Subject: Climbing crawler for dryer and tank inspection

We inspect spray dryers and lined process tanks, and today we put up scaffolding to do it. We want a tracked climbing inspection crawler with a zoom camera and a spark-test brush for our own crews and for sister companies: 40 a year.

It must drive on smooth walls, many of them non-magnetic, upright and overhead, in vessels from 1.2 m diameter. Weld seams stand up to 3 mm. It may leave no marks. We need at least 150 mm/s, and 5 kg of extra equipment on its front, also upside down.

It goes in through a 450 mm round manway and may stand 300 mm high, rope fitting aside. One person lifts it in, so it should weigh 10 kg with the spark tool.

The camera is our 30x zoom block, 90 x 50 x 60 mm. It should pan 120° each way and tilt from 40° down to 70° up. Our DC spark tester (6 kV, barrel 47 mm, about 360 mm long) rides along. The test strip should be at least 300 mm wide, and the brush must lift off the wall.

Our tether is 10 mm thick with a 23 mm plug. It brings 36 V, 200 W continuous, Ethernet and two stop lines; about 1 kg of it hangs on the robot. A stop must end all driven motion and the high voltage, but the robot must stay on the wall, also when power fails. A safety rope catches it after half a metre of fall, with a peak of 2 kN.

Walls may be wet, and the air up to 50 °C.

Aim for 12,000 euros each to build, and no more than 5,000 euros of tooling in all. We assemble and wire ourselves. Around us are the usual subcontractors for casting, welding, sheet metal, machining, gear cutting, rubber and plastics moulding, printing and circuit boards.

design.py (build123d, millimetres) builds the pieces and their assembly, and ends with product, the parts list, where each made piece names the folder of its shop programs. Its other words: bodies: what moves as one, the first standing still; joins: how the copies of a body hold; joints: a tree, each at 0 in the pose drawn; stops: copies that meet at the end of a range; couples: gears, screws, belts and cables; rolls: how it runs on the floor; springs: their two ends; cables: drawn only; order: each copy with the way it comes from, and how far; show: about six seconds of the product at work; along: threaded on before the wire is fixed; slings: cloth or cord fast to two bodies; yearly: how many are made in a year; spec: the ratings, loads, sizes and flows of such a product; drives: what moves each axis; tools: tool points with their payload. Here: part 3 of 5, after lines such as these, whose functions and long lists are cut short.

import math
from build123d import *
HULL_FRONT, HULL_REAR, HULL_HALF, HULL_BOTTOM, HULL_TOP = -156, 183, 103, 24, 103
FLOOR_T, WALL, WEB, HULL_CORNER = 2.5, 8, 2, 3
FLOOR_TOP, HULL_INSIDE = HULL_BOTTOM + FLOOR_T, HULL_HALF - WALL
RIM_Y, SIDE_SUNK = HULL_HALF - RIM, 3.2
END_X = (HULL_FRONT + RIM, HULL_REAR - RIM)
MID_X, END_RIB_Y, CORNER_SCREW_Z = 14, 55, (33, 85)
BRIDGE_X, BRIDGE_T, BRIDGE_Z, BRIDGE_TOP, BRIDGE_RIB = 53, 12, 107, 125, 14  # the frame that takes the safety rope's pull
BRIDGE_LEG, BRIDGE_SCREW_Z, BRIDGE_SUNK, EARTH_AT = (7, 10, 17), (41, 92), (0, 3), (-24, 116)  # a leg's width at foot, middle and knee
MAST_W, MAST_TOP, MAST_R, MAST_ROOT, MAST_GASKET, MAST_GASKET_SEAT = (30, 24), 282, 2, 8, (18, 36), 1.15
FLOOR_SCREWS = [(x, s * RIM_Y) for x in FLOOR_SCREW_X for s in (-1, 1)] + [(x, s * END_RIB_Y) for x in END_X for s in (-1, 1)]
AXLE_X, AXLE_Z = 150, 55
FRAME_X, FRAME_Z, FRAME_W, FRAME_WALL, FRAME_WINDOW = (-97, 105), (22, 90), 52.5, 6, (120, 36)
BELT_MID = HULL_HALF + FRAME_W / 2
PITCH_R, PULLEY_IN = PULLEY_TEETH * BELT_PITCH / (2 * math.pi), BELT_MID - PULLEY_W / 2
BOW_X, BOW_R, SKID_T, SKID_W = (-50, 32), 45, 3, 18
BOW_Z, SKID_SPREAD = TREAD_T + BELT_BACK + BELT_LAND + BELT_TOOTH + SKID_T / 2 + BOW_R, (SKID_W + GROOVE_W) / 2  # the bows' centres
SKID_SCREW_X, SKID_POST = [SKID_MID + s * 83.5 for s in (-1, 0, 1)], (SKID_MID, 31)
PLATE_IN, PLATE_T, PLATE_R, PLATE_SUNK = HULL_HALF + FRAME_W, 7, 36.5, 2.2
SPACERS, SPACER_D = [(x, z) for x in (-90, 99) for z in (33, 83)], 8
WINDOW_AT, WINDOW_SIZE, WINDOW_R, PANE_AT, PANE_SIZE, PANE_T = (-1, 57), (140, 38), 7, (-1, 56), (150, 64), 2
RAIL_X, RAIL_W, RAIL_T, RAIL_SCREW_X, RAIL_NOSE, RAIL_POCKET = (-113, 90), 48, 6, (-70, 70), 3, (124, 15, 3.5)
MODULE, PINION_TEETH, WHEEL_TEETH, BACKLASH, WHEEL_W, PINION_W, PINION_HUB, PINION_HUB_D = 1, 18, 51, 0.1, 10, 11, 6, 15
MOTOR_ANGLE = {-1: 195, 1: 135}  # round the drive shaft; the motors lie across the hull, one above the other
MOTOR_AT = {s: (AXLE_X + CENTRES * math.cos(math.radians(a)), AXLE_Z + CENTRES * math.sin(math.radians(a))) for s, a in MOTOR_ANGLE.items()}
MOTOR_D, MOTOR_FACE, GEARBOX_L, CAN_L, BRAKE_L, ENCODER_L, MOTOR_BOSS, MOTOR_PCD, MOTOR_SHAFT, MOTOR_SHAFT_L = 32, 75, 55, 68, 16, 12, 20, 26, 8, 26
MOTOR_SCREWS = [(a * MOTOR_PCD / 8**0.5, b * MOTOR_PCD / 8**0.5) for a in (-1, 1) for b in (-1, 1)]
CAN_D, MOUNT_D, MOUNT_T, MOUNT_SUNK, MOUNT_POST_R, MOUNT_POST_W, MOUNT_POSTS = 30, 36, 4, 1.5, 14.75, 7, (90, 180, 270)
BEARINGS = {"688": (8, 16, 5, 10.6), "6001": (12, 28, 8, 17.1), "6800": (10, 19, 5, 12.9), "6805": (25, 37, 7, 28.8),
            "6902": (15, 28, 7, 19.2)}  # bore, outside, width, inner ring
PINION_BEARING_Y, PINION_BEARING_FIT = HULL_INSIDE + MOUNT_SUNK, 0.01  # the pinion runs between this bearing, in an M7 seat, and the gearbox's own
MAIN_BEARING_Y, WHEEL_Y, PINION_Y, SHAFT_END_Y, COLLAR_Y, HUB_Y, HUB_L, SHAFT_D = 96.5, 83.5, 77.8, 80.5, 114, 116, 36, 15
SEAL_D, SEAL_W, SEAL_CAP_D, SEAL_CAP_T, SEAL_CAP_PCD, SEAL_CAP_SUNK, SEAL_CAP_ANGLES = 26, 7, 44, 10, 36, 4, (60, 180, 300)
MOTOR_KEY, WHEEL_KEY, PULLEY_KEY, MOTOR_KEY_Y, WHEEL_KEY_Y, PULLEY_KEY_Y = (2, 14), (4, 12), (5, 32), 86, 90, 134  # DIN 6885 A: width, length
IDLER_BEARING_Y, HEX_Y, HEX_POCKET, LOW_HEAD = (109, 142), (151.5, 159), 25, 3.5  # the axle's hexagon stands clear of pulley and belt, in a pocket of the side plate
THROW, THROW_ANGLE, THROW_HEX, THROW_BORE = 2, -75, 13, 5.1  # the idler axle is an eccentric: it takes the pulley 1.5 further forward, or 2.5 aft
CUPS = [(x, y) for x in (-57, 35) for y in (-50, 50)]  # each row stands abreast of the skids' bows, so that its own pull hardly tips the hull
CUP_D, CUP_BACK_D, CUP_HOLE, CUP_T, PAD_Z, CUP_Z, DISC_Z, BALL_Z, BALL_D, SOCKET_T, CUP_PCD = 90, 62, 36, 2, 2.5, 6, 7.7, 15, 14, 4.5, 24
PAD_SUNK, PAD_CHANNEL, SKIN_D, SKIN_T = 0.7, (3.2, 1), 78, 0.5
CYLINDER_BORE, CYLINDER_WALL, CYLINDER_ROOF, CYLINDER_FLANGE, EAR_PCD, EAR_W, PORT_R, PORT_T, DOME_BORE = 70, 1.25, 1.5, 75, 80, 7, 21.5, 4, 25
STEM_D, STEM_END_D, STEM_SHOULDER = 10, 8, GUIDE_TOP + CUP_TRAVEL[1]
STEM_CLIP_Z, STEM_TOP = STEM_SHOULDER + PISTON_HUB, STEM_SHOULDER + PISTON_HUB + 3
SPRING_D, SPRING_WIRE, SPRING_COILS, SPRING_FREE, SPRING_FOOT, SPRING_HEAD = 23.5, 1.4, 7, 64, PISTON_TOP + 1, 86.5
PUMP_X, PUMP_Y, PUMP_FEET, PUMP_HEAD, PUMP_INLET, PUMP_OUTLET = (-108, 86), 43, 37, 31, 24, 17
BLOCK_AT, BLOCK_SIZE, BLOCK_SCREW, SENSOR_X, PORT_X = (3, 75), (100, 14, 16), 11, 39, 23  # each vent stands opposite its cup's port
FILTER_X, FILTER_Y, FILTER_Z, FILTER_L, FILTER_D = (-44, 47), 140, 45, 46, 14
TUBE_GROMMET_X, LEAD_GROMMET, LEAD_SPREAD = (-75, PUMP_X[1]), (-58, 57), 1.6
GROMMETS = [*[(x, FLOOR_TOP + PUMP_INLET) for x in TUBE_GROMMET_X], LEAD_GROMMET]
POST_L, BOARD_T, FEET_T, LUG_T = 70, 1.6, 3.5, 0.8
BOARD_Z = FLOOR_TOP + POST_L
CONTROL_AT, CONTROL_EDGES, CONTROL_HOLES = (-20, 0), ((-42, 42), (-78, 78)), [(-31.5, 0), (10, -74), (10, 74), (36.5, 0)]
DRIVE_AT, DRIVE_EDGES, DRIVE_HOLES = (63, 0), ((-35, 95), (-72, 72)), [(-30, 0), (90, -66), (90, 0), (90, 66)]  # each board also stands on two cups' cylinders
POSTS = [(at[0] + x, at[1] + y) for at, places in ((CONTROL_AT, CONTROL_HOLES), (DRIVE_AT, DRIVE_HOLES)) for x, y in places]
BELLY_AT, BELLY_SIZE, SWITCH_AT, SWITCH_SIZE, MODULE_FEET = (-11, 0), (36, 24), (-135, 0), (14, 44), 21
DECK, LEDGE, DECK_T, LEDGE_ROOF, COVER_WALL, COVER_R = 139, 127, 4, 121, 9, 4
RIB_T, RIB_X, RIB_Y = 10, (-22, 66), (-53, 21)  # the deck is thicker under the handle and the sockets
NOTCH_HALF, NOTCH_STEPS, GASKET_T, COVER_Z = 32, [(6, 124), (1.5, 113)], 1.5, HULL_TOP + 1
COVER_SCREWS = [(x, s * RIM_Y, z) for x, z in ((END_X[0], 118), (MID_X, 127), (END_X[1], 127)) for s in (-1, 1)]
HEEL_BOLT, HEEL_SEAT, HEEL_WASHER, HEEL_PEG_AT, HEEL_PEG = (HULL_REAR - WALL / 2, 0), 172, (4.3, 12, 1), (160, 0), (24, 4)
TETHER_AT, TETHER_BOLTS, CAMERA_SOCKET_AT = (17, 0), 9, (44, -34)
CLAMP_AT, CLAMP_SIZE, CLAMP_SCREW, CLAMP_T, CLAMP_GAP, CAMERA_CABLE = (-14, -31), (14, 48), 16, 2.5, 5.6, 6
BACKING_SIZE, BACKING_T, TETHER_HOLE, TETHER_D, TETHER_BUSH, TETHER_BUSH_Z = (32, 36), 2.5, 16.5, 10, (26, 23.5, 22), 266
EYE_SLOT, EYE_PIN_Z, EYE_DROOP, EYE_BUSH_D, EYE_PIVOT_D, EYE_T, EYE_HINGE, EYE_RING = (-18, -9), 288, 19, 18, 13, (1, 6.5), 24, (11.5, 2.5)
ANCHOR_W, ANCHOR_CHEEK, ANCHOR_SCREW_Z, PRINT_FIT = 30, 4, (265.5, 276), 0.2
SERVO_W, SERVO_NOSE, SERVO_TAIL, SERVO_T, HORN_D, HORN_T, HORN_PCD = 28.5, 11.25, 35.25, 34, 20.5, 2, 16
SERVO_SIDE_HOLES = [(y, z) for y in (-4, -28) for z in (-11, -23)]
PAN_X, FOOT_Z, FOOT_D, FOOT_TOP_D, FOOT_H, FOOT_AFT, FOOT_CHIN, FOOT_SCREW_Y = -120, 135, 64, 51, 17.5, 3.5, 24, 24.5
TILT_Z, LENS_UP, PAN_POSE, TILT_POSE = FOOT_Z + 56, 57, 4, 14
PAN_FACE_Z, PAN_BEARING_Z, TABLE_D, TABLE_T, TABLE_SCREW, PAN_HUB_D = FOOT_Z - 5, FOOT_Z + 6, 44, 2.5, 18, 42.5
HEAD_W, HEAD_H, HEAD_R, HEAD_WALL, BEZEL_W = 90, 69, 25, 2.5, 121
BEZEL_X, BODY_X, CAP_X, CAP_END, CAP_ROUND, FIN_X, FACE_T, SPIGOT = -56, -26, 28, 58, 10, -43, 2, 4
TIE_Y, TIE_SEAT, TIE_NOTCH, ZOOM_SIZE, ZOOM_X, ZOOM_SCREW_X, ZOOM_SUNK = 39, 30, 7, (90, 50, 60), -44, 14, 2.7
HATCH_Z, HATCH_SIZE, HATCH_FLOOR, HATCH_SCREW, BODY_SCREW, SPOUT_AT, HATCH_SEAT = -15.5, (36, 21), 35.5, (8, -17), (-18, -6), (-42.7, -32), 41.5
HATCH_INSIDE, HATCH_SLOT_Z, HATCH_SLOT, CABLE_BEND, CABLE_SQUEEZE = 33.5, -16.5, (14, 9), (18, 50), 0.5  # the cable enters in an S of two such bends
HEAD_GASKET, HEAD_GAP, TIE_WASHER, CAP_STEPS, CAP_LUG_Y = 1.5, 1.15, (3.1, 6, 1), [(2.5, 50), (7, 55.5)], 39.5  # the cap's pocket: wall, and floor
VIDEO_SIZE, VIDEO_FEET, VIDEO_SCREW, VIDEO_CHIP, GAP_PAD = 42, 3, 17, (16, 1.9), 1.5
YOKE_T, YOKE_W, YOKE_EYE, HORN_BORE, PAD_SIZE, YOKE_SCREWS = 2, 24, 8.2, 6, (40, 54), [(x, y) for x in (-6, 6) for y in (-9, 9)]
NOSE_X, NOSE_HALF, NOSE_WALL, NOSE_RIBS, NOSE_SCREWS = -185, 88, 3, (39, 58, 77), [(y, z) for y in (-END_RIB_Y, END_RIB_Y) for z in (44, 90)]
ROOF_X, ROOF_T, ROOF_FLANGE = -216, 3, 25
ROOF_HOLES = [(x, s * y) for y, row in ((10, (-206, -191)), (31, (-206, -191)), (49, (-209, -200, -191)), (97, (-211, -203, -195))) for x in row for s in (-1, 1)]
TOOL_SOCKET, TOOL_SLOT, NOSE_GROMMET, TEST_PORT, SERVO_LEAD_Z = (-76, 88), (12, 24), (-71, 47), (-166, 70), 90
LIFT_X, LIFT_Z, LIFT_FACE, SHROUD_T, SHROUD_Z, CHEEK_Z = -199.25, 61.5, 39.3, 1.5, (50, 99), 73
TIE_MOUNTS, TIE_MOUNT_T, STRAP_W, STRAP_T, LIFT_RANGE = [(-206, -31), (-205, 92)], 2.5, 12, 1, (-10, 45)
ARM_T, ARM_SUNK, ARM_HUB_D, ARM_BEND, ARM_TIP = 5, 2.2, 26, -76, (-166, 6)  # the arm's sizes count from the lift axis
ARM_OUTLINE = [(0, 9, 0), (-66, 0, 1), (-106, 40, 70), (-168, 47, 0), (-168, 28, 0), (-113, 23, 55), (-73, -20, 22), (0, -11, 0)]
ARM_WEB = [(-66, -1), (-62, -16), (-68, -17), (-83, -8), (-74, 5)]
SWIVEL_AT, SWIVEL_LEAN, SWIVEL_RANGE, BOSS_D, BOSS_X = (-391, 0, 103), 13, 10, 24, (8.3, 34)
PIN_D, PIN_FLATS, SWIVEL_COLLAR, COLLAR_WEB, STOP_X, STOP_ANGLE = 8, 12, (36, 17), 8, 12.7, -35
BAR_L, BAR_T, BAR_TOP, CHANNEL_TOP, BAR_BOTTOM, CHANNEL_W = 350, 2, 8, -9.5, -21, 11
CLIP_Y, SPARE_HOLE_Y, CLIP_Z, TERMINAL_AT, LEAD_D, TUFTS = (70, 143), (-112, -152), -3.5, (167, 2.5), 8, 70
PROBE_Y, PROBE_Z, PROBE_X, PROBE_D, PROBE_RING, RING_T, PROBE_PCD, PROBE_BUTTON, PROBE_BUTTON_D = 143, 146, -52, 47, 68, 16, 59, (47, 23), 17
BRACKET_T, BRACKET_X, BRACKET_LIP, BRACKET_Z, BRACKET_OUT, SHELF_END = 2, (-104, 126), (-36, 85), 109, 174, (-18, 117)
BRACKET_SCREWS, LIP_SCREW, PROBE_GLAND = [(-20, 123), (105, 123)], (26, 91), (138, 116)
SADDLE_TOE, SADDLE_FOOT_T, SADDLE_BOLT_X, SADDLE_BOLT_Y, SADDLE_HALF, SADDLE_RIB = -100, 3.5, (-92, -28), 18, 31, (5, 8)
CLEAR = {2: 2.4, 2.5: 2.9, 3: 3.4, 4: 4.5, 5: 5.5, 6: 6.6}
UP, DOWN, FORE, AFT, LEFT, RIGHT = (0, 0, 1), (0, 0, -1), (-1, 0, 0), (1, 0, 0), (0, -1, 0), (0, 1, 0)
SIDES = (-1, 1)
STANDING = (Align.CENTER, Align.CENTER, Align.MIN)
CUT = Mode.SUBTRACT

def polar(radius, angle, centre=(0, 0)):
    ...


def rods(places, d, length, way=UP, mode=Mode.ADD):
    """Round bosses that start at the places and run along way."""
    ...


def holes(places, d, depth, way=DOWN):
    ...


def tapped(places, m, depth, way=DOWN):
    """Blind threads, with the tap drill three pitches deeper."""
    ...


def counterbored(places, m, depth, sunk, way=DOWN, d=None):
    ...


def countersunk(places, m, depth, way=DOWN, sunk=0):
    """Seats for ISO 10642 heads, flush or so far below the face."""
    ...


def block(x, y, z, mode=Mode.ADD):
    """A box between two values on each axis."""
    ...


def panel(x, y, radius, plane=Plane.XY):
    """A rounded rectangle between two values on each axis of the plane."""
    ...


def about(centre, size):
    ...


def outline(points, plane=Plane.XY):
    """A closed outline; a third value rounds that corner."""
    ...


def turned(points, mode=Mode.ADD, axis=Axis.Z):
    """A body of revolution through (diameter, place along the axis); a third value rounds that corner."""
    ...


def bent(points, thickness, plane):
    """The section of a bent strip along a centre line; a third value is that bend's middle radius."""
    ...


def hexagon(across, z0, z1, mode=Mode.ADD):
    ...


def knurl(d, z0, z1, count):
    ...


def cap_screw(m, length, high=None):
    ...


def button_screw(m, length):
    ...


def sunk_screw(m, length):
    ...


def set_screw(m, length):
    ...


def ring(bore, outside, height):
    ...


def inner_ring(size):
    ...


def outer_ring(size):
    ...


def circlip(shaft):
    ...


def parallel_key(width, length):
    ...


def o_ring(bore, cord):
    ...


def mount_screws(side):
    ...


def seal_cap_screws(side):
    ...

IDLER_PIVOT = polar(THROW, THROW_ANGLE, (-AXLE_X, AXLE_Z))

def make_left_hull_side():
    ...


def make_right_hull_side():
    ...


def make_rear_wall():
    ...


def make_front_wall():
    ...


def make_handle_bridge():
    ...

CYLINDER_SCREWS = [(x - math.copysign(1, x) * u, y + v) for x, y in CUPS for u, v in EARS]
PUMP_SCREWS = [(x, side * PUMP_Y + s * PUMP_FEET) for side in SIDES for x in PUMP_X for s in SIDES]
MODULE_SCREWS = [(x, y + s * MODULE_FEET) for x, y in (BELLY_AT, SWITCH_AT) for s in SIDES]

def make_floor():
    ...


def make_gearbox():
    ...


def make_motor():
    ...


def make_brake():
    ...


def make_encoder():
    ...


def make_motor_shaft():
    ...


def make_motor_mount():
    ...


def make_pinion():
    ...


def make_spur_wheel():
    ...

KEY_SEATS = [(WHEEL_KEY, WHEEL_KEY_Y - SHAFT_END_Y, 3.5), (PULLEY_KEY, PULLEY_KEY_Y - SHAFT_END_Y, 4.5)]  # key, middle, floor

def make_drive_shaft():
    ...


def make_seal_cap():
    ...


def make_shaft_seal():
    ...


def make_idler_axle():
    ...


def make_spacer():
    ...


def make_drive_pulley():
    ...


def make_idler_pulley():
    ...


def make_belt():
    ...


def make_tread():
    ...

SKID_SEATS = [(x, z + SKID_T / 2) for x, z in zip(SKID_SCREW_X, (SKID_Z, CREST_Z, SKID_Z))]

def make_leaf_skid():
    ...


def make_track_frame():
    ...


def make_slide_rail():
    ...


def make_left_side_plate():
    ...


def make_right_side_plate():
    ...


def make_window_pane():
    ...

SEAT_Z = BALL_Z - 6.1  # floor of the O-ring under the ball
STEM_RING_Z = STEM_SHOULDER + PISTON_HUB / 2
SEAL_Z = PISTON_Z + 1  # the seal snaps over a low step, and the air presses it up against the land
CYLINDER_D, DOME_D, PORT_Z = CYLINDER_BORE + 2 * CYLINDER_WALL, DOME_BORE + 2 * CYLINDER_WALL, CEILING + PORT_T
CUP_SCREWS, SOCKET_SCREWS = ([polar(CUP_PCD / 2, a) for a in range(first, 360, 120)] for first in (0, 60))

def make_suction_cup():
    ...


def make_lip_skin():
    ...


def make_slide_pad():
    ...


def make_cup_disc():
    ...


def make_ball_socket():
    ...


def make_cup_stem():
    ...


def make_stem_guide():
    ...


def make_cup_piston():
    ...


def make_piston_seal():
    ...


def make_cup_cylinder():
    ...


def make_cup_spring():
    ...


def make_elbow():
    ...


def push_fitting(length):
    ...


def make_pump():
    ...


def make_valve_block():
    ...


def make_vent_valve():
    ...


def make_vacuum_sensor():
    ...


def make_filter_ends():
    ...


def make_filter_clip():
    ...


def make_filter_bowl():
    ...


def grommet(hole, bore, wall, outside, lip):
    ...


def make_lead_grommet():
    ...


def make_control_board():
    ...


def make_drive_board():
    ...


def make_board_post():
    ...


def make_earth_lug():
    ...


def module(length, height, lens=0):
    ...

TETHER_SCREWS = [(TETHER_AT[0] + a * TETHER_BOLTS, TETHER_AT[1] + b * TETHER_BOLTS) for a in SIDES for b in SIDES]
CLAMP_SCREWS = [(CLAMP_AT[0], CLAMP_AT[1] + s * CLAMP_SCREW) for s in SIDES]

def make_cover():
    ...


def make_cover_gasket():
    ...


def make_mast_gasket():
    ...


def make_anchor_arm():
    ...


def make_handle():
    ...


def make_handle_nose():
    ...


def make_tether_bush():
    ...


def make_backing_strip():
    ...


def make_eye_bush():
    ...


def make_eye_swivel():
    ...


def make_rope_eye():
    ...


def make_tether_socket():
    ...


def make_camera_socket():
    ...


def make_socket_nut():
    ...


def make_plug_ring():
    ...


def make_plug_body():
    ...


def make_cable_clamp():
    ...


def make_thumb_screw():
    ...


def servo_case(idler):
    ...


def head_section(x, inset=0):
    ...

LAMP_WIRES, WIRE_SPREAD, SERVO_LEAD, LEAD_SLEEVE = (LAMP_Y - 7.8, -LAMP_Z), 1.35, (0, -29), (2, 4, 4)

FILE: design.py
def head_room(x, inset=0):
    """The inside of the body: a flat floor for the zoom block, and a pad behind the cable hatch."""
    plane, wall = Plane.YZ.offset(x), HEAD_WALL + inset
    y, z, floor, pad = HEAD_W / 2 - wall, HEAD_H / 2 - wall, inset - ZOOM_SIZE[2] / 2, inset - HATCH_INSIDE
    return outline([(y, z, HEAD_R - wall), (-y, z, HEAD_R - wall), (-y, -3 + inset, 3.2), (pad, -3 + inset, 2), (pad, floor, 7), (y, floor, 17.5)], plane)


def head_lugs(x, half=33.5):
    """Two lugs that centre the bezel or the cap in the body."""
    return head_room(x, 0.1) - panel((-half, half), (-HEAD_H, HEAD_H), 1, Plane.YZ.offset(x))


def make_head_gasket():
    with BuildPart() as gasket:
        extrude(head_section(0) - head_room(0), HEAD_GASKET, AFT)
    return gasket.part


def hatch_outline(grow=0):
    with BuildSketch(Plane.XZ.offset(HATCH_FLOOR)) as sketch:
        with Locations((0, HATCH_Z)):
            SlotOverall(HATCH_SIZE[0] + 2 * grow, HATCH_SIZE[1] + 2 * grow)
            Rectangle(11 + 2 * grow, HEAD_H / 2 + HATCH_Z, align=(Align.CENTER, Align.MAX))  # under the spout
    return sketch.sketch


def hatch_slot(y, grow=0):
    with BuildSketch(Plane.XZ.offset(y)) as sketch:
        with Locations((0, HATCH_SLOT_Z)):
            SlotOverall(*(v + 2 * grow for v in HATCH_SLOT), rotation=90)
    return sketch.sketch


def cable_bends():
    """The camera cable's axis from the spout to the inside, as five points (y, z) on two arcs."""
    radius, angle = CABLE_BEND
    first = [polar(radius, 180 - a, (SPOUT_AT[0] + radius, SPOUT_AT[1])) for a in (0, angle / 2, angle)]
    return first + [(2 * first[2][0] - y, 2 * first[2][1] - z) for y, z in first[1::-1]]


def cable_way(d):
    with BuildPart() as way:
        with BuildLine(Plane.YZ):
            ThreePointArc(*cable_bends()[:3])
            ThreePointArc(*cable_bends()[2:])
        with BuildSketch(Plane((0, *SPOUT_AT))):
            Circle(d / 2)
        sweep()
    return way.part


def make_camera_body():
    with BuildPart() as body:
        extrude(head_section(BODY_X + HEAD_GAP), CAP_X - BODY_X - 2 * HEAD_GAP, AFT)
        extrude(head_room(BODY_X), CAP_X - BODY_X, AFT, mode=CUT)
        extrude(hatch_outline(0.15), 10, LEFT, mode=CUT)
        extrude(hatch_slot(HATCH_FLOOR), 6, RIGHT, mode=CUT)
        holes([(s * HATCH_SCREW[0], -HATCH_FLOOR, HATCH_SCREW[1]) for s in SIDES], CLEAR[2.5], 6, RIGHT)
        tapped([(BODY_SCREW[0], -HEAD_W / 2, BODY_SCREW[1])], 2.5, 7, RIGHT)
        holes([(x, y, -HEAD_H / 2) for x, y in YOKE_SCREWS], 2.5, 5, UP)
        holes([(*SERVO_LEAD, -HEAD_H / 2)], LEAD_SLEEVE[1], 9, UP)  # the tilt servo's lead
        counterbored([(s * ZOOM_SCREW_X, 0, -HEAD_H / 2) for s in SIDES], 2.5, 5, ZOOM_SUNK, UP)
    return body.part


def make_lead_sleeve():
    return ring(LEAD_SLEEVE[0], LEAD_SLEEVE[1] - 0.05, LEAD_SLEEVE[2])

VIDEO_X = ZOOM_X + ZOOM_SIZE[0] + VIDEO_FEET
CHIP_X, VIDEO_SCREWS = VIDEO_X + BOARD_T + VIDEO_CHIP[1], [(a * VIDEO_SCREW, b * VIDEO_SCREW) for a in SIDES for b in SIDES]


def cap_room(wall):
    """The cap's pocket, with a boss on each side for the tie screws."""
    with BuildSketch(Plane.YZ.offset(CAP_X - SPIGOT)) as sketch:
        RectangleRounded(HEAD_W - 2 * wall, HEAD_H - 2 * wall, HEAD_R - wall)
        Rectangle(2 * CAP_LUG_Y, HEAD_H, mode=Mode.INTERSECT)
        with Locations(*[(s * HEAD_W / 2, 0) for s in SIDES]):
            SlotOverall(HEAD_W - 2 * TIE_Y + 10, 10, mode=CUT)
        offset(amount=-3.2)
        offset(amount=3.2)
    return sketch.sketch


def make_rear_cap():
    with BuildPart() as cap:  # it is the video encoder's heat sink
        extrude(head_section(CAP_X), CAP_END - CAP_X, AFT)
        fillet(cap.edges().group_by(Axis.X)[-1], CAP_ROUND)
        extrude(head_lugs(CAP_X, CAP_LUG_Y), SPIGOT, FORE)
        for wall, floor in CAP_STEPS:
            extrude(cap_room(wall), floor - CAP_X + SPIGOT, AFT, mode=CUT)
        extrude(panel(*about((0, 0), [VIDEO_CHIP[0] + 4] * 2), 2, Plane.YZ.offset(CHIP_X + GAP_PAD)), CAP_STEPS[-1][1] - CHIP_X - GAP_PAD, AFT)  # presses on the gap pad
        counterbored([(CAP_END, s * TIE_Y, 0) for s in SIDES], 3, 40, CAP_END - TIE_SEAT, FORE, TIE_WASHER[1] + 0.2)
        for s in SIDES:  # the screws' wells open to the sides
            block((CAP_END - TIE_NOTCH, CAP_END), (s * TIE_Y, s * HEAD_W), [e * (TIE_WASHER[1] + 0.2) / 2 for e in SIDES], mode=CUT)
    return cap.part


def make_cable_hatch():
    with BuildPart() as hatch:
        extrude(hatch_outline(), 10, LEFT)
        extrude(head_section(-30), 60, AFT, mode=Mode.INTERSECT)
        with Locations((0, *SPOUT_AT)):
            add(spout())
        extrude(hatch_slot(HATCH_FLOOR, 1.2), 0.75, LEFT, mode=CUT)  # seat of a 12 x 1 O-ring
        extrude(hatch_slot(HATCH_INSIDE, -PRINT_FIT), HATCH_FLOOR - HATCH_INSIDE + 1, LEFT)  # lines the slot in the body
        add(cable_way(CAMERA_CABLE + PRINT_FIT), mode=CUT)
        counterbored([(s * HATCH_SCREW[0], -HEAD_W / 2 - 1, HATCH_SCREW[1]) for s in SIDES], 2.5, 12, HEAD_W / 2 + 1 - HATCH_SEAT, RIGHT)
    return hatch.part


def make_hatch_seal():
    with BuildPart() as seal:  # a 12 x 1 O-ring, as it lies round the slot
        path = hatch_slot(HATCH_FLOOR + 0.375, 0.5).wire()
        with BuildSketch(Plane(path @ 0, z_dir=path % 0)):
            Circle(0.5)
        sweep(path=path)
    return seal.part


def make_cable_saddle():
    with BuildPart() as saddle:  # the hatch's screws draw it on the cable's jacket, so that no pull or twist reaches the cores
        extrude(panel(*about((0, HATCH_SCREW[1] + 2), (2 * HATCH_SCREW[0] + 7, 13)), 2, Plane.XZ.offset(HATCH_INSIDE)), 8, RIGHT)
        with Locations((0, -CABLE_SQUEEZE - PRINT_FIT, 0)):
            add(cable_way(CAMERA_CABLE + PRINT_FIT), mode=CUT)
        holes([(s * HATCH_SCREW[0], -HATCH_INSIDE, HATCH_SCREW[1]) for s in SIDES], 3.5, 8, RIGHT)  # M2.5 inserts
    return saddle.part


def spout():
    with BuildPart() as part:
        turned([(0, 0), (8.6, 0), (9.6, 8, 6), (0, 16)])
    return part.part


def make_zoom_block():
    length, wide, high = ZOOM_SIZE
    with BuildPart() as zoom:
        extrude(panel(*about((0, 0), (wide, high)), 8.5, Plane.YZ.offset(ZOOM_X + 4)), length - 4, AFT)
        turned([(0, ZOOM_X + 1.5), (20, ZOOM_X + 1.5), (22, ZOOM_X + 3), (34, ZOOM_X + 1), (38, ZOOM_X), (44, ZOOM_X), (44, ZOOM_X + 5), (0, ZOOM_X + 5)], axis=Axis.X)
        holes([(s * ZOOM_SCREW_X, 0, -high / 2) for s in SIDES], 2.5, 5, UP)
        holes([(ZOOM_X + length, y, z) for y, z in VIDEO_SCREWS], 2, 4, FORE)
    return zoom.part


def make_video_board():
    feet = [(VIDEO_X + BOARD_T, y, z) for y, z in VIDEO_SCREWS]
    with BuildPart() as encoder:  # on four feet at the back of the zoom block, its chip toward the cap
        block((VIDEO_X, VIDEO_X + BOARD_T), *about((0, 0), [VIDEO_SIZE] * 2))
        block((VIDEO_X, CHIP_X), *about((0, 0), [VIDEO_CHIP[0]] * 2))
        rods(feet, 4.4, VIDEO_FEET + BOARD_T, FORE)
        holes(feet, CLEAR[2], VIDEO_FEET + BOARD_T, FORE)
    return encoder.part


def make_gap_pad():
    with BuildPart() as pad:  # 1.5 thick, as the cap squeezes it
        block((CHIP_X, CHIP_X + GAP_PAD), *about((0, 0), [VIDEO_CHIP[0]] * 2))
    return pad.part


# Nose, lift and brush

LIFT_SCREWS = [(s * (LIFT_FACE + z), LIFT_Z - y) for s in SIDES for y, z in SERVO_SIDE_HOLES]


def make_nose_box():
    top, depth = HULL_TOP - ROOF_T, HULL_FRONT - NOSE_X
    front = lambda places: [(NOSE_X, y, z) for y, z in places]
    (post, low), (_, high) = NOSE_SCREWS[2:]
    under, over, wall = top - WEB, HULL_BOTTOM + WEB, NOSE_HALF - 4
    half = [(y, z, 3.5) for y, z in [(post - 5, under), (post - 5, high - 5), (post + 5, high - 5), (post + 5, under), (wall, under), (wall, over), (post + 5, over),
                                     (post + 5, low + 5), (post - 5, low + 5), (post - 5, over)]]
    with BuildPart() as box:
        extrude(panel((-NOSE_HALF, NOSE_HALF), (HULL_BOTTOM, top), 1.5, Plane.YZ.offset(NOSE_X)), depth, AFT)
        holes(front((s * (NOSE_HALF + 5.5), z) for s in SIDES for z in NOSE_RIBS), 13, depth, AFT)
        extrude(outline(half + [(-y, z, r) for y, z, r in half[::-1]], Plane.YZ.offset(NOSE_X + NOSE_WALL)), depth, AFT, mode=CUT)
        block((HULL_FRONT - ROOF_T, HULL_FRONT), (-HULL_HALF, HULL_HALF), (HULL_TOP - ROOF_FLANGE - 0.5, HULL_TOP), CUT)
        for y, z in NOSE_SCREWS:
            tapped([(HULL_FRONT - ROOF_T * (z > LIFT_Z), y, z)], 4, 10, FORE)
        with BuildSketch(Plane.YZ.offset(NOSE_X)):
            with Locations((TOOL_SOCKET[0], TOOL_SOCKET[1] - 4)):
                SlotOverall(TOOL_SLOT[1], TOOL_SLOT[0], rotation=90)
        extrude(amount=NOSE_WALL, mode=CUT)
        holes(front([NOSE_GROMMET]), 14, NOSE_WALL, AFT)
        holes(front(LIFT_SCREWS), CLEAR[2.5], NOSE_WALL, AFT)
        holes(front([(0, SERVO_LEAD_Z)]), 8, NOSE_WALL, AFT)
        holes([(TEST_PORT[0], -NOSE_HALF, TEST_PORT[1])], 3, 4, RIGHT)  # for the leak test on the bench; a screw shuts it
    return box.part


def make_nose_roof():
    with BuildPart() as roof:  # from 60 x 25 x 3 angle
        extrude(outline([(HULL_FRONT, -HULL_HALF), (HULL_FRONT, HULL_HALF), (ROOF_X, HULL_HALF, 4), (ROOF_X, -HULL_HALF, 4)], Plane.XY.offset(HULL_TOP)), ROOF_T, DOWN)
        block((HULL_FRONT - ROOF_T, HULL_FRONT), (-HULL_HALF, HULL_HALF), (HULL_TOP - ROOF_FLANGE, HULL_TOP))
        holes([(x, y, HULL_TOP) for x, y in ROOF_HOLES], 2.6, ROOF_T)
        holes([(x, y, HULL_TOP) for x, y in TIE_MOUNTS], 3, ROOF_T)
        holes([(HULL_FRONT, y, z) for y, z in NOSE_SCREWS if z > LIFT_Z], CLEAR[4], ROOF_T, FORE)
        holes([(HULL_FRONT, *TOOL_SOCKET)], 13, ROOF_T, FORE)
    return roof.part


SHROUD_X, SHROUD_Y = LIFT_X - SERVO_W / 2 - SHROUD_T / 2, LIFT_FACE + 0.2 + SHROUD_T / 2
SHROUD = [(NOSE_X - 0.5, -SHROUD_Y), *[(SHROUD_X, s * SHROUD_Y, 1.5 * SHROUD_T) for s in SIDES], (NOSE_X - 0.5, SHROUD_Y)]


def make_servo_shroud():
    with BuildPart() as shroud:
        extrude(bent(SHROUD, SHROUD_T, Plane.XY.offset(SHROUD_Z[0])), SHROUD_Z[1] - SHROUD_Z[0], UP)
        for s in SIDES:  # the cheeks end above the horns
            block((SHROUD_X - 2, NOSE_X), (s * (SHROUD_Y - 3.5), s * (SHROUD_Y + 2)), (SHROUD_Z[0], CHEEK_Z), CUT)
        holes([(SHROUD_X - 1, y, z) for y, z in LIFT_SCREWS], CLEAR[2.5], 2, AFT)
    return shroud.part


def make_lead_bush():
    with BuildPart() as bush:
        turned([(6, -NOSE_WALL - 1), (10, -NOSE_WALL - 1), (10, -NOSE_WALL), (8, -NOSE_WALL), (8, 0), (10, 0), (10, 1), (6, 1)])
    return bush.part


def make_tool_socket():
    with BuildPart() as socket:  # M8 feed-through
        turned([(0, -12), (8, -12), (8, 0), (10, 0), (10, 26), (8, 26), (8, 33), (0, 33)])
        hexagon(10, 0, 6)
    return socket.part


def make_tool_plug_ring():
    with BuildPart() as nut:
        knurl(10.6, 0, 7, 18)
        holes([(0, 0, 0)], 8, 6, UP)
    return nut.part


def make_tool_plug_body():
    with BuildPart() as body:
        turned([(0, 0), (9.5, 0), (9.5, 15), (8, 16), (6.5, 30), (0, 30)])
    return body.part


def make_tie_mount():
    with BuildPart() as mount:
        extrude(panel((-9.5, 9.5), (-9.5, 9.5), 2), TIE_MOUNT_T)
        for s in SIDES:
            extrude(panel((s * 4, s * 8), (-8.5, 8.5), 1.5), TIE_MOUNT_T + 3.5)
        block((-9, 9), (-STRAP_W / 2 - 0.3, STRAP_W / 2 + 0.3), (TIE_MOUNT_T, TIE_MOUNT_T + 1.5), CUT)
        countersunk([(0, 0, TIE_MOUNT_T)], 3, TIE_MOUNT_T)
    return mount.part


SWIVEL = Location(SWIVEL_AT, (0, -SWIVEL_LEAN, 0))
ARM_IN = LIFT_FACE + HORN_T


def make_lift_arm():
    swivel = Pos(-LIFT_X, 0, -LIFT_Z) * SWIVEL
    with BuildPart() as arm:  # insulates the live bar from the hull
        with BuildSketch(Plane.XZ):
            add(outline(ARM_OUTLINE))
            Circle(ARM_HUB_D / 2)
        extrude(amount=ARM_IN + ARM_T, both=True)
        plan = [(20, ARM_IN + ARM_T / 2), (ARM_BEND, ARM_IN + ARM_T / 2, 40), ARM_TIP]
        with BuildPart(mode=Mode.INTERSECT):
            for s in SIDES:
                extrude(bent([(p[0], s * p[1], *p[2:]) for p in plan], ARM_T, Plane.XY), 60, both=True)
        extrude(outline(ARM_WEB, Plane.XZ), ARM_IN + 1, both=True)
        with Locations(swivel):
            add(swivel_boss())
            add(swivel_bore(), mode=CUT)
        for s in SIDES:
            outside = s * (ARM_IN + ARM_T)
            counterbored([(x, outside, z) for x, z in (polar(HORN_PCD / 2, a) for a in range(0, 360, 45))], 2, ARM_T, ARM_SUNK, (0, -s, 0), 4.3)
            holes([(0, outside, 0)], 7, ARM_T, (0, -s, 0))
    return arm.part


def swivel_boss():
    with BuildPart() as boss:
        turned([(0, BOSS_X[0]), (BOSS_D - 1, BOSS_X[0]), (BOSS_D, BOSS_X[0] + 0.5), (BOSS_D, BOSS_X[1], 2), (0, BOSS_X[1])], axis=Axis.X)
        extrude(panel((-9, 9), (-20, 0), 3, Plane.YZ.offset(SWIVEL_COLLAR[1] + 2)), BOSS_X[1] - SWIVEL_COLLAR[1] - 2, AFT)
    return boss.part


def swivel_bore():
    """The pin's bore, and the slot in which the stop screw runs."""
    with BuildPart() as room:
        rods([(0, 0, 0)], PIN_D + 0.1, BOSS_X[1] + 2, AFT)
        for a in range(-SWIVEL_RANGE, SWIVEL_RANGE + 1, 5):
            y, z = polar(1, 90 + STOP_ANGLE + a)
            rods([(STOP_X, 7.5 * y, 7.5 * z)], 4.1, 6, (0, y, z))
    return room.part


SWIVEL_PIN = [(0, -20), (4.8, -20), (6, -19.4), (6, COLLAR_WEB - 2), (4.6, COLLAR_WEB - 2), (4.6, COLLAR_WEB), (PIN_D, COLLAR_WEB), (PIN_D, BOSS_X[1] + 0.3),
              (14, BOSS_X[1] + 0.3), (14, BOSS_X[1] + 3.5), (13, BOSS_X[1] + 4), (0, BOSS_X[1] + 4)]
COLLAR = [(6, 0), (SWIVEL_COLLAR[0] - 1, 0), (SWIVEL_COLLAR[0], 0.5), (SWIVEL_COLLAR[0], SWIVEL_COLLAR[1] - 0.5), (SWIVEL_COLLAR[0] - 1, SWIVEL_COLLAR[1]),
          (BOSS_D + 2, SWIVEL_COLLAR[1]),
          (BOSS_D + 1, SWIVEL_COLLAR[1] - 0.5), (BOSS_D + 1, COLLAR_WEB), (6, COLLAR_WEB)]


def make_swivel_pin():
    with BuildPart() as pin:  # screwed into the collar up to its shoulder, with threadlocker
        turned(SWIVEL_PIN)
        for s in SIDES:
            block((s * PIN_FLATS / 2, s * PIN_FLATS), (-PIN_D, PIN_D), (BOSS_X[1] + 1, BOSS_X[1] + 4), CUT)
    return pin.part


def make_swivel_collar():
    with BuildPart() as collar:
        turned(COLLAR)
        holes([(0, 0, STOP_X)], 4, SWIVEL_COLLAR[0], AFT)
    return collar.part


def make_knurled_nut():
    with BuildPart() as nut:
        turned([(0, 0), (13, 0), (13, 10), (23, 10), (23, 18.5), (22, 19), (0, 19)])
        knurl(24, 10.6, 18.2, 48)
        holes([(0, 0, 19)], 6, 19)
    return nut.part


BAR_SECTION = [(0, BAR_TOP, 0.6), (-BAR_T, BAR_TOP, 0.6), (-BAR_T, CHANNEL_TOP), (-CHANNEL_W, CHANNEL_TOP, 0.8), (-CHANNEL_W, BAR_BOTTOM, 0.8), (-8, BAR_BOTTOM),
               (-8, BAR_BOTTOM + 1.5), (-9.3, BAR_BOTTOM + 1.5),
               (-9.3, CHANNEL_TOP - 2), (-1.7, CHANNEL_TOP - 2), (-1.7, BAR_BOTTOM + 1.5), (-3, BAR_BOTTOM + 1.5), (-3, BAR_BOTTOM), (0, BAR_BOTTOM, 0.8)]


def make_brush_bar():
    with BuildPart() as bar:
        extrude(outline(BAR_SECTION, Plane.XZ), BAR_L / 2, both=True)
        holes([(0, 0, 0)], 6.2, BAR_T, FORE)
        holes([(0, y, CLIP_Z) for y in CLIP_Y + SPARE_HOLE_Y], CLEAR[4], BAR_T, FORE)
        holes([(0, *TERMINAL_AT)], CLEAR[4], BAR_T, FORE)
    return bar.part


def make_brush_fill():
    middle, pitch, lean, root = -CHANNEL_W / 2, BAR_L / TUFTS, math.radians(SWIVEL_LEAN), BAR_BOTTOM + 1.5
    wall = lambda x: (0.2 - SWIVEL_AT[2] - x * math.sin(lean)) / math.cos(lean) - root  # where a wire meets the wall
    tufts = []
    for k in range(TUFTS):
        sway, short = 2.5 * math.sin(k * 2.4) + 2 * math.sin(k / 2.5), 3 * math.sin(k * 1.7) ** 2
        fore, aft, splay = middle - 4 + sway, middle + 13 + sway, 0.16 * ((2 * k + 1) / TUFTS - 1) ** 9  # the end tufts lean outward
        side = [(middle - 2.3, 1), (middle - 2.3, -2.5), (fore, wall(fore) + short), (aft, wall(aft) + short), (middle + 2.3, -2.5), (middle + 2.3, 1)]
        flank = Plane((0, (k + 0.04) * pitch - BAR_L / 2, root), x_dir=AFT, z_dir=(0, -1, -splay))
        tufts.append(extrude(outline(side, flank), 0.92 * pitch, RIGHT))
    with BuildPart() as fill:  # crimped copper wire in a steel back, drawn in tufts
        block((-9.3, -1.7), (-BAR_L / 2, BAR_L / 2), (root, CHANNEL_TOP - 2))
        add(tufts)
        for s in SIDES:  # at each end the core wire shows in the fold of the back
            holes([(middle, s * BAR_L / 2, root + 4)], 5.4, 1.5, (0, -s, 0))
            rods([(middle, s * (BAR_L / 2 + 1), root + 4)], 2.5, 3, (0, -s, 0))
    return fill.part


def make_lead_clip():
    with BuildPart() as clip:  # P-clip; its foot lies on z = 0 and the lead runs along y
        with BuildSketch(Plane.XZ):
            with Locations((10, LEAD_D / 2 + 1)):
                Circle(LEAD_D / 2 + 1)
            with Locations((-5, 0)):
                Rectangle(15, 2, align=Align.MIN)
            with Locations((10, LEAD_D / 2 + 1)):
                Circle(LEAD_D / 2, mode=CUT)
        extrude(amount=5, both=True)
        holes([(0, 0, 2)], 4.3, 2)
    return clip.part


def make_ring_terminal():
    with BuildPart() as lug:
        Cylinder(4.5, 1, align=STANDING)
        block((0, 8), (-2.5, 2.5), (0, 1))
        rods([(6, 0, 3)], 6, 8, AFT)
        holes([(0, 0, 1)], 4.3, 1)
    return lug.part


def make_lift_strap():
    x, z = TIE_MOUNTS[0][0], HULL_TOP + TIE_MOUNT_T + STRAP_T / 2
    top, foot = [(LIFT_X + u + 0.52 * STRAP_T, LIFT_Z + v) for u, v in ARM_WEB[:2]]
    with BuildPart() as strap:  # tied at the lower edge of the arm's web: it comes taut 10 degrees further down
        extrude(bent([(x + 9, z), (ROOF_X - 1.5, z, 2), (*top, 1), foot], STRAP_T, Plane.XZ), STRAP_W / 2, both=True)
    return strap.part


# Spark probe: along x, from the face between collar and saddle

PROBE_SCREWS = [polar(PROBE_PCD / 2, a) for a in (90, 210, 330)]
COLLAR_GAP = 0.4  # so that the collar bears on the probe's flange
PROBE_COLLAR = [(PROBE_D + 0.6, -RING_T), (PROBE_RING - 1, -RING_T), (PROBE_RING, 0.5 - RING_T), (PROBE_RING, -COLLAR_GAP), (52.4, -COLLAR_GAP), (52.4, -4),
                (PROBE_D + 0.6, -4)]
BRACKET = [(BRACKET_LIP[1], DECK + BRACKET_T / 2), (HULL_HALF + BRACKET_T / 2, DECK + BRACKET_T / 2, 1.5 * BRACKET_T),
           (HULL_HALF + BRACKET_T / 2, BRACKET_Z + BRACKET_T / 2, 1.5 * BRACKET_T), (BRACKET_OUT, BRACKET_Z + BRACKET_T / 2)]
SADDLE_BOLTS = [(x, PROBE_Y + s * SADDLE_BOLT_Y) for x in SADDLE_BOLT_X for s in SIDES]


def make_probe_body():
    with BuildPart() as probe:
        turned([(0, -190), (9, -190), (17.5, -136, 200), (20, -115), (20, -112), (22, -112), (22, -116), (26, -116), (PROBE_D, -82, 6), (PROBE_D, -4), (52, -4), (52, 0),
                (0, 0)], axis=Axis.X)
    return probe.part


def make_probe_grip():
    with BuildPart() as grip:
        with BuildSketch():
            with BuildLine():
                Polyline((18, 19), (0, 19), (0, 0), (171, 0), (171, 19), (169, 21), (150, 21), (144, 19))
                for x in range(144, 18, -18):  # finger ribs
                    ThreePointArc((x, 19), (x - 9, 17.2), (x - 18, 19))
            make_face()
        revolve(axis=Axis.X)
        rods([(PROBE_BUTTON[0], 0, 0)], PROBE_BUTTON_D, PROBE_BUTTON[1])  # its own switch, sunk in a guard ring
        holes([(PROBE_BUTTON[0], 0, PROBE_BUTTON[1])], 11, 1.5)
    return grip.part


def make_probe_collar():
    with BuildPart() as collar:  # along z, which points aft
        turned(PROBE_COLLAR)
        holes(PROBE_SCREWS, CLEAR[4], RING_T + 1)
    return collar.part


def make_probe_saddle():
    foot, toe, heel = BRACKET_Z + BRACKET_T - PROBE_Z, SADDLE_TOE - PROBE_X, SADDLE_BOLT_X[1] + 7 - PROBE_X
    with BuildPart() as saddle:
        rods([(0, 0, 0)], PROBE_RING, RING_T, AFT)
        block((0, RING_T), (-SADDLE_HALF, SADDLE_HALF), (foot, -20))
        extrude(panel((toe, heel), (-SADDLE_HALF, SADDLE_HALF), 4, Plane.XY.offset(foot)), SADDLE_FOOT_T)
        for s in SIDES:  # ribs, which pass under the collar
            extrude(outline([(toe + 4, foot), (toe + 4, foot + SADDLE_FOOT_T + 1), (-RING_T, foot + SADDLE_RIB[1]), (RING_T, foot + SADDLE_RIB[1]), (RING_T, foot)],
                            Plane.XZ.offset(-s * SADDLE_HALF)), SADDLE_RIB[0], (0, -s, 0))
        holes([(0, 0, 0)], 43, RING_T, AFT)
        block((0, RING_T), [s * (PROBE_BUTTON_D / 2 + 0.5) for s in SIDES], (0, PROBE_BUTTON[1] + 0.5), CUT)  # lets the probe's switch pass
        holes([(0, 0, 0)], PROBE_RING + 1, -toe, FORE)  # the collar's way
        block((toe, 0), (-9, 9), (foot, 0), CUT)
        holes([(0, y, z) for y, z in PROBE_SCREWS], 5, RING_T, AFT)  # M4 inserts
        holes([(x - PROBE_X, y - PROBE_Y, foot) for x, y in SADDLE_BOLTS], CLEAR[4], SADDLE_FOOT_T, UP)
    return saddle.part


def make_probe_rail():
    with BuildPart() as rail:
        extrude(bent(BRACKET, BRACKET_T, Plane.YZ.offset(BRACKET_X[0])), BRACKET_X[1] - BRACKET_X[0], AFT)
        block((BRACKET_X[0], BRACKET_LIP[0]), (0, BRACKET_OUT), (LEDGE + 2, DECK + 5), CUT)  # the lip lies on the deck only
        block((SHELF_END[0], BRACKET_X[1]), (SHELF_END[1], BRACKET_OUT), (BRACKET_Z, LEDGE), CUT)  # and the shelf under the saddle only
        holes([(*LIP_SCREW, DECK + BRACKET_T)], CLEAR[3], BRACKET_T)
        holes([(x, HULL_HALF, z) for x, z in BRACKET_SCREWS], CLEAR[4], BRACKET_T, RIGHT)
        holes([(x, y, BRACKET_Z) for x, y in SADDLE_BOLTS], CLEAR[4], BRACKET_T, UP)
    return rail.part


# Places


def seat(at, way=UP, x_dir=None):
    """A place whose z points along way: for a screw, the way its head faces."""
    return Location(Plane(origin=at, z_dir=way, x_dir=x_dir))


def across(side, at, out, turn=0):
    """A place on one side of the robot, at (x, z), out from the middle, with z pointing outward."""
    x, z = polar(1, turn)
    return seat((at[0], side * out, at[1]), (0, side, 0), (x, 0, z))


def upright(y):
    """For plates that are drawn in x and z."""
    return seat((0, y, 0), LEFT, AFT)


def spread(piece, places):
    return [place * piece for place in places]


def on(places, z, way=UP):
    return [seat((*p[:2], z), way) for p in places]


def both(at, out, turn=0):
    return [across(s, at, out, turn) for s in SIDES]


def pinion_turn(side):
    return MOTOR_ANGLE[side] + (MOTOR_ANGLE[side] % (360 / WHEEL_TEETH) * WHEEL_TEETH + 180) / PINION_TEETH


def motors(out):
    return [across(s, MOTOR_AT[s], out, MOTOR_ANGLE[s] + 180) for s in SIDES]


def pinions(out):
    return [across(s, MOTOR_AT[s], out, pinion_turn(s)) for s in SIDES]


def point(place, *at):
    return tuple(round(v, 2) for v in (place * Pos(*at)).position)


def heading(place, way):
    return tuple((place * Pos(*way)).position - place.position)


DRIVEN, IDLER = (AXLE_X, AXLE_Z), (-AXLE_X, AXLE_Z)
BLOCK_FACE = HULL_HALF + BLOCK_SIZE[2]
LANES = [(s, s * BELT_MID + k * SKID_SPREAD) for s in SIDES for k in SIDES]
CIRCUITS = [(s, e) for s in SIDES for e in SIDES]  # side, and front or rear
PUMPS = [seat((x, s * PUMP_Y, FLOOR_TOP), UP, (0, -s, 0)) for s in SIDES for x in PUMP_X]
FILTERS = [seat((x, s * FILTER_Y, FILTER_Z), UP, (s, 0, 0)) for s in SIDES for x in FILTER_X]
CUP_PLACES = [Pos(x, y) for x, y in CUPS]
CYLINDERS = [seat((x, y, 0), UP, (-x, 0, 0)) for x, y in CUPS]  # their ports lie toward the other row
ELBOWS = [seat(point(place, PORT_R, 0, PORT_Z), UP, (0.45, math.copysign(1, y), 0)) for place, (_, y) in zip(CYLINDERS, CUPS)]
PUMP_INLETS = [across(s, (x, FLOOR_TOP + PUMP_INLET), PUMP_Y + PUMP_HEAD) for x in PUMP_X for s in SIDES]
PAN_SERVO = seat((PAN_X, 0, PAN_FACE_Z), UP, RIGHT)
PAN = Location((PAN_X, 0, 0), (0, 0, PAN_POSE))
TILT = PAN * Location((0, 0, TILT_Z), (0, TILT_POSE, 0))
TILT_SERVO = seat((0, SERVO_T / 2, 0), RIGHT, FORE)
HEAD = TILT * Pos(0, 0, LENS_UP)
ALONG_X = seat((0, 0, 0), AFT, RIGHT)
LIFT_SERVOS = [across(s, (LIFT_X, LIFT_Z), LIFT_FACE, 90 - 90 * s) for s in SIDES]
TOOL = seat((HULL_FRONT, *TOOL_SOCKET), FORE, UP)
STOP = SWIVEL * seat((0, 0, 0), AFT, (0, *polar(1, 90 + STOP_ANGLE)))
PROBE = Pos(PROBE_X, PROBE_Y, PROBE_Z)
EYE = seat((EYE_SLOT[1], 0, EYE_PIN_Z), FORE, (0, *polar(1, -EYE_DROOP)))
EARTH_LUG = seat((BRIDGE_X + BRIDGE_T / 2, *EARTH_AT), AFT, LEFT)
SADDLE_Z = BRACKET_Z + BRACKET_T + SADDLE_FOOT_T

if __name__ == "__main__":
    assembly = Compound(children=[
        Pos(0, 0, HULL_BOTTOM) * make_floor(),  # Floor-1
        upright(-HULL_INSIDE) * make_left_hull_side(),  # Left hull side-1
        upright(HULL_INSIDE) * make_right_hull_side(),  # Right hull side-1
        seat((HULL_FRONT + WALL, 0, 0), FORE, LEFT) * make_front_wall(),  # Front wall-1
        seat((HULL_REAR - WALL, 0, 0), AFT, RIGHT) * make_rear_wall(),  # Rear wall-1
        *spread(cap_screw(3, 10), [across(s, (x, z), HULL_HALF - SIDE_SUNK) for s in SIDES for x in END_X for z in CORNER_SCREW_Z]),  # Corner screw
        *spread(button_screw(3, 8), on(FLOOR_SCREWS + POSTS, HULL_BOTTOM, DOWN)),  # Floor screw
        *spread(make_gearbox(), motors(MOTOR_FACE)),  # Gearbox
        *spread(make_motor(), motors(MOTOR_FACE - GEARBOX_L)),  # Motor
        *spread(make_brake(), motors(MOTOR_FACE - GEARBOX_L - CAN_L)),  # Brake
        *spread(make_encoder(), motors(MOTOR_FACE - GEARBOX_L - CAN_L - BRAKE_L)),  # Encoder
        *spread(make_motor_shaft(), pinions(MOTOR_FACE)),  # Gearbox shaft
        *spread(make_motor_mount(), motors(MOTOR_FACE)),  # Motor mount
        *spread(cap_screw(3, 10), [m * Pos(*p) for m in motors(MOTOR_FACE + MOUNT_T) for p in MOTOR_SCREWS]),  # Motor screw
        *spread(cap_screw(3, 10), [across(s, p, HULL_HALF - SIDE_SUNK) for s in SIDES for p in mount_screws(s)]),  # Mount screw
        *spread(make_pinion(), pinions(PINION_Y)),  # Pinion
        *spread(set_screw(3, 3), [p * seat((-MOTOR_SHAFT / 2 - 3, 0, PINION_HUB / 2), FORE) for p in pinions(PINION_Y)]),  # Pinion screw
        *spread(inner_ring("688"), pinions(PINION_BEARING_Y)),  # Pinion bearing inner
        *spread(outer_ring("688"), pinions(PINION_BEARING_Y)),  # Pinion bearing outer
        *spread(make_spur_wheel(), both(DRIVEN, WHEEL_Y)),  # Spur wheel
        *spread(make_drive_shaft(), both(DRIVEN, SHAFT_END_Y)),  # Drive shaft
        *spread(parallel_key(*WHEEL_KEY), [p * seat((KEY_SEATS[0][2], 0, 0), AFT, UP) for p in both(DRIVEN, WHEEL_KEY_Y)]),  # Wheel key
        *spread(parallel_key(*PULLEY_KEY), [p * seat((KEY_SEATS[1][2], 0, 0), AFT, UP) for p in both(DRIVEN, PULLEY_KEY_Y)]),  # Pulley key
        *spread(circlip(12), both(DRIVEN, WHEEL_Y - 1)),  # Circlip 12
        *spread(circlip(15), both(DRIVEN, HUB_Y + HUB_L) + both(IDLER, IDLER_BEARING_Y[1] + BEARINGS["6902"][2])),  # Circlip 15
        *spread(inner_ring("6001"), both(DRIVEN, MAIN_BEARING_Y)),  # Axle bearing inner
        *spread(outer_ring("6001"), both(DRIVEN, MAIN_BEARING_Y)),  # Axle bearing outer

        *spread(inner_ring("6902"), [p for y in IDLER_BEARING_Y for p in both(IDLER, y)]),  # Idler bearing inner
        *spread(outer_ring("6902"), [p for y in IDLER_BEARING_Y for p in both(IDLER, y)]),  # Idler bearing outer
        *spread(inner_ring("6800"), both(DRIVEN, PLATE_IN)),  # Tip bearing inner
        *spread(outer_ring("6800"), both(DRIVEN, PLATE_IN)),  # Tip bearing outer
        *spread(make_seal_cap(), [across(s, DRIVEN, HULL_HALF, MOTOR_ANGLE[s]) for s in SIDES]),  # Seal cap
        *spread(make_shaft_seal(), [p * Rot(180, 0, 0) for p in both(DRIVEN, HULL_HALF + SEAL_CAP_T - 0.3)]),  # Shaft seal
        *spread(cap_screw(3, 12), [across(s, p, HULL_HALF + SEAL_CAP_T - SEAL_CAP_SUNK) for s in SIDES for p in seal_cap_screws(s)]),  # Seal cap screw
        *spread(make_drive_pulley(), both(DRIVEN, PULLEY_IN)),  # Drive pulley
        *spread(make_idler_axle(), both(IDLER, HULL_HALF, THROW_ANGLE)),  # Idler axle
        *spread(cap_screw(5, 65, LOW_HEAD), both(IDLER_PIVOT, HEX_Y[1])),  # Tension screw
        *spread(make_idler_pulley(), both(IDLER, PULLEY_IN)),  # Idler pulley
        *spread(make_belt(), [upright(s * BELT_MID) for s in SIDES]),  # Belt
        *spread(make_tread(), [upright(s * BELT_MID) for s in SIDES]),  # Tread
        *spread(make_spacer(), [across(s, p, HULL_HALF) for s in SIDES for p in SPACERS + [SKID_POST]]),  # Spacer
        *spread(make_track_frame(), [upright(s * BELT_MID) for s in SIDES]),  # Track frame
        *spread(make_slide_rail(), [Pos(0, s * BELT_MID, FRAME_Z[1]) for s in SIDES]),  # Slide rail
        *spread(sunk_screw(3, 12), [Pos(x, y, FRAME_Z[1] + RAIL_T) for _, y in LANES for x in RAIL_SCREW_X]),  # Rail screw
        *spread(make_leaf_skid(), [Pos(0, y) for _, y in LANES]),  # Leaf skid
        *spread(button_screw(3, 10), [seat((x, y, z - SKID_T), DOWN) for _, y in LANES for x, z in SKID_SEATS]),  # Skid screw
        upright(-PLATE_IN) * make_left_side_plate(),  # Left side plate-1
        upright(PLATE_IN) * make_right_side_plate(),  # Right side plate-1
        *spread(make_window_pane(), both(PANE_AT, PLATE_IN)),  # Window pane
        *spread(button_screw(4, 12), [across(s, p, PLATE_IN + PLATE_T - PLATE_SUNK) for s in SIDES for p in SPACERS]),  # Side plate screw
        *spread(make_suction_cup(), CUP_PLACES),  # Suction cup
        *spread(make_lip_skin(), CUP_PLACES),  # Lip skin
        *spread(make_slide_pad(), CUP_PLACES),  # Slide pad
        *spread(make_cup_disc(), CUP_PLACES),  # Cup disc
        *spread(make_ball_socket(), [p * Pos(0, 0, BALL_Z) for p in CUP_PLACES]),  # Ball socket
        *spread(o_ring(9, 1.5), on(CUPS, SEAT_Z + 0.75)),  # Ball O-ring
        *spread(sunk_screw(3, 8), [p * q for p in CUP_PLACES for q in on(CUP_SCREWS, PAD_Z + PAD_SUNK, DOWN) + on(SOCKET_SCREWS, BALL_Z + SOCKET_T)]),  # Cup screw
        *spread(make_cup_stem(), CUP_PLACES),  # Cup stem
        *spread(make_stem_guide(), CUP_PLACES),  # Stem guide
        *spread(make_cup_spring(), on(CUPS, SPRING_FOOT)),  # Cup spring
        *spread(o_ring(6, 1), on(CUPS, STEM_RING_Z)),  # Stem O-ring
        *spread(make_cup_piston(), CUP_PLACES),  # Cup piston
        *spread(make_piston_seal(), on(CUPS, SEAL_Z)),  # Piston seal
        *spread(make_cup_cylinder(), CYLINDERS),  # Cup cylinder
        *spread(circlip(STEM_END_D), on(CUPS, STEM_CLIP_Z)),  # Circlip 8
        *spread(make_elbow(), ELBOWS),  # Cup elbow
        *spread(make_pump(), PUMPS),  # Vacuum pump
        *spread(make_elbow(), PUMP_INLETS[:2]),  # Angled check valve
        *spread(push_fitting(16), PUMP_INLETS[2:]),  # Check valve
        *spread(module(*BELLY_SIZE, 14), on([BELLY_AT], FLOOR_TOP)),  # Belly camera
        Pos(*SWITCH_AT, FLOOR_TOP) * module(*SWITCH_SIZE),  # Ethernet switch-1
        *spread(cap_screw(2.5, 6), on(CYLINDER_SCREWS + PUMP_SCREWS + MODULE_SCREWS, FLOOR_TOP + FEET_T)),  # Foot screw
        *spread(make_valve_block(), both(BLOCK_AT, HULL_HALF)),  # Valve block
        *spread(cap_screw(3, 20), [across(s, (BLOCK_AT[0] + e * BLOCK_SCREW, BLOCK_AT[1]), BLOCK_FACE) for s, e in CIRCUITS]),  # Block screw
        *spread(make_vent_valve(), [across(s, (BLOCK_AT[0] + e * PORT_X, BLOCK_AT[1]), BLOCK_FACE) for s, e in CIRCUITS]),  # Vent valve
        *spread(make_vacuum_sensor(), [across(s, (BLOCK_AT[0] + e * SENSOR_X, BLOCK_AT[1]), BLOCK_FACE) for s, e in CIRCUITS]),  # Vacuum sensor
        *spread(push_fitting(17), [seat((BLOCK_AT[0] + e * PORT_X, s * HULL_HALF, BLOCK_AT[1]), (0, -s, 0)) for s, e in CIRCUITS]),  # Cup line fitting
        *spread(push_fitting(17), [seat((BLOCK_AT[0] + e * BLOCK_SIZE[0] / 2, s * (HULL_HALF + BLOCK_SIZE[2] / 2), BLOCK_AT[1]), (e, 0, 0)) for s, e in CIRCUITS]),  # Filter line fitting
        *spread(make_filter_ends(), FILTERS),  # Filter body
        *spread(make_filter_bowl(), FILTERS),  # Filter bowl
        *spread(make_filter_clip(), FILTERS),  # Filter clip
        *spread(button_screw(3, 12), on([point(p, 0, 0, 0) for p in FILTERS], FRAME_Z[0], DOWN)),  # Filter screw
        *spread(grommet(12, 4.05, WEB, 15, 1.5), [across(s, p, HULL_HALF) for s in SIDES for p in GROMMETS[:2]]),  # Hull grommet
        *spread(make_lead_grommet(), both(LEAD_GROMMET, HULL_HALF)),  # Lead grommet
        *spread(make_board_post(), on(POSTS, FLOOR_TOP)),  # Board post
        Pos(*CONTROL_AT, BOARD_Z) * make_control_board(),  # Control board-1
        Pos(*DRIVE_AT, BOARD_Z) * make_drive_board(),  # Drive board-1
        EARTH_LUG * make_earth_lug(),  # Earth lug-1
        EARTH_LUG * Pos(0, 0, LUG_T) * cap_screw(3, 10),  # Earth screw-1
        *spread(button_screw(3, 6), on(POSTS + CUPS, BOARD_Z + BOARD_T)),  # Board screw
        Pos(BRIDGE_X, 0) * make_handle_bridge(),  # Handle bridge-1
        *spread(button_screw(5, 16), [across(s, (BRIDGE_X, z), HULL_HALF - sunk) for s in SIDES for z, sunk in zip(BRIDGE_SCREW_Z, BRIDGE_SUNK)]),  # Bridge screw
        Pos(0, 0, HULL_TOP) * make_cover_gasket(),  # Cover gasket-1
        make_cover(),  # Cover-1
        *spread(cap_screw(3, 20), [Pos(p) for p in COVER_SCREWS[:2]]),  # Short cover screw
        *spread(cap_screw(3, 30), [Pos(p) for p in COVER_SCREWS[2:]]),  # Long cover screw
        Pos(0, 0, DECK - (MAST_GASKET_SEAT + GASKET_T) / 2) * make_mast_gasket(),  # Mast gasket-1
        make_handle(),  # Handle-1
        make_handle_nose(),  # Handle nose-1
        make_anchor_arm(),  # Anchor arm-1
        *spread(cap_screw(6, 25), [seat((BRIDGE_X + BRIDGE_T / 2, 0, z), AFT) for z in ANCHOR_SCREW_Z]),  # Anchor screw
        Pos(*TETHER_AT, TETHER_BUSH_Z) * make_tether_bush(),  # Tether bush-1
        Pos(0, 0, DECK - RIB_T - BACKING_T) * make_backing_strip(),  # Backing strip-1
        Pos(*HEEL_BOLT, HEEL_SEAT) * ring(*HEEL_WASHER),  # Heel washer-1
        Pos(*HEEL_BOLT, HEEL_SEAT + HEEL_WASHER[2]) * cap_screw(4, 80),  # Heel bolt-1
        EYE * make_rope_eye(),  # Rope eye-1
        EYE * make_eye_swivel(),  # Eye swivel-1
        EYE * make_eye_bush(),  # Eye bush-1
        seat((EYE_SLOT[0], 0, EYE_PIN_Z), FORE) * cap_screw(6, 20),  # Eye screw-1
        Pos(*TETHER_AT, DECK) * make_tether_socket(),  # Tether socket-1
        *spread(cap_screw(3, 16), on(TETHER_SCREWS, DECK + 2)),  # Deck screw
        Pos(*LIP_SCREW, DECK + BRACKET_T) * cap_screw(3, 10),  # Lip screw-1
        Pos(*CAMERA_SOCKET_AT, DECK) * make_camera_socket(),  # Camera socket-1
        Pos(*CAMERA_SOCKET_AT, DECK - RIB_T - 3) * make_socket_nut(),  # Camera socket nut-1
        Pos(*CAMERA_SOCKET_AT, DECK + 13) * make_plug_ring(),  # Camera plug ring-1
        Pos(*CAMERA_SOCKET_AT, DECK + 21) * make_plug_body(),  # Camera plug body-1
        *spread(ring(3.2, 6, CLAMP_GAP), on(CLAMP_SCREWS, DECK)),  # Clamp sleeve
        Pos(*CLAMP_AT, DECK + CLAMP_GAP) * make_cable_clamp(),  # Cable clamp-1
        *spread(make_thumb_screw(), on(CLAMP_SCREWS, DECK + CLAMP_GAP + CLAMP_T)),  # Thumb screw
        *spread(servo_case(False), [PAN_SERVO, *LIFT_SERVOS]),  # Servo case
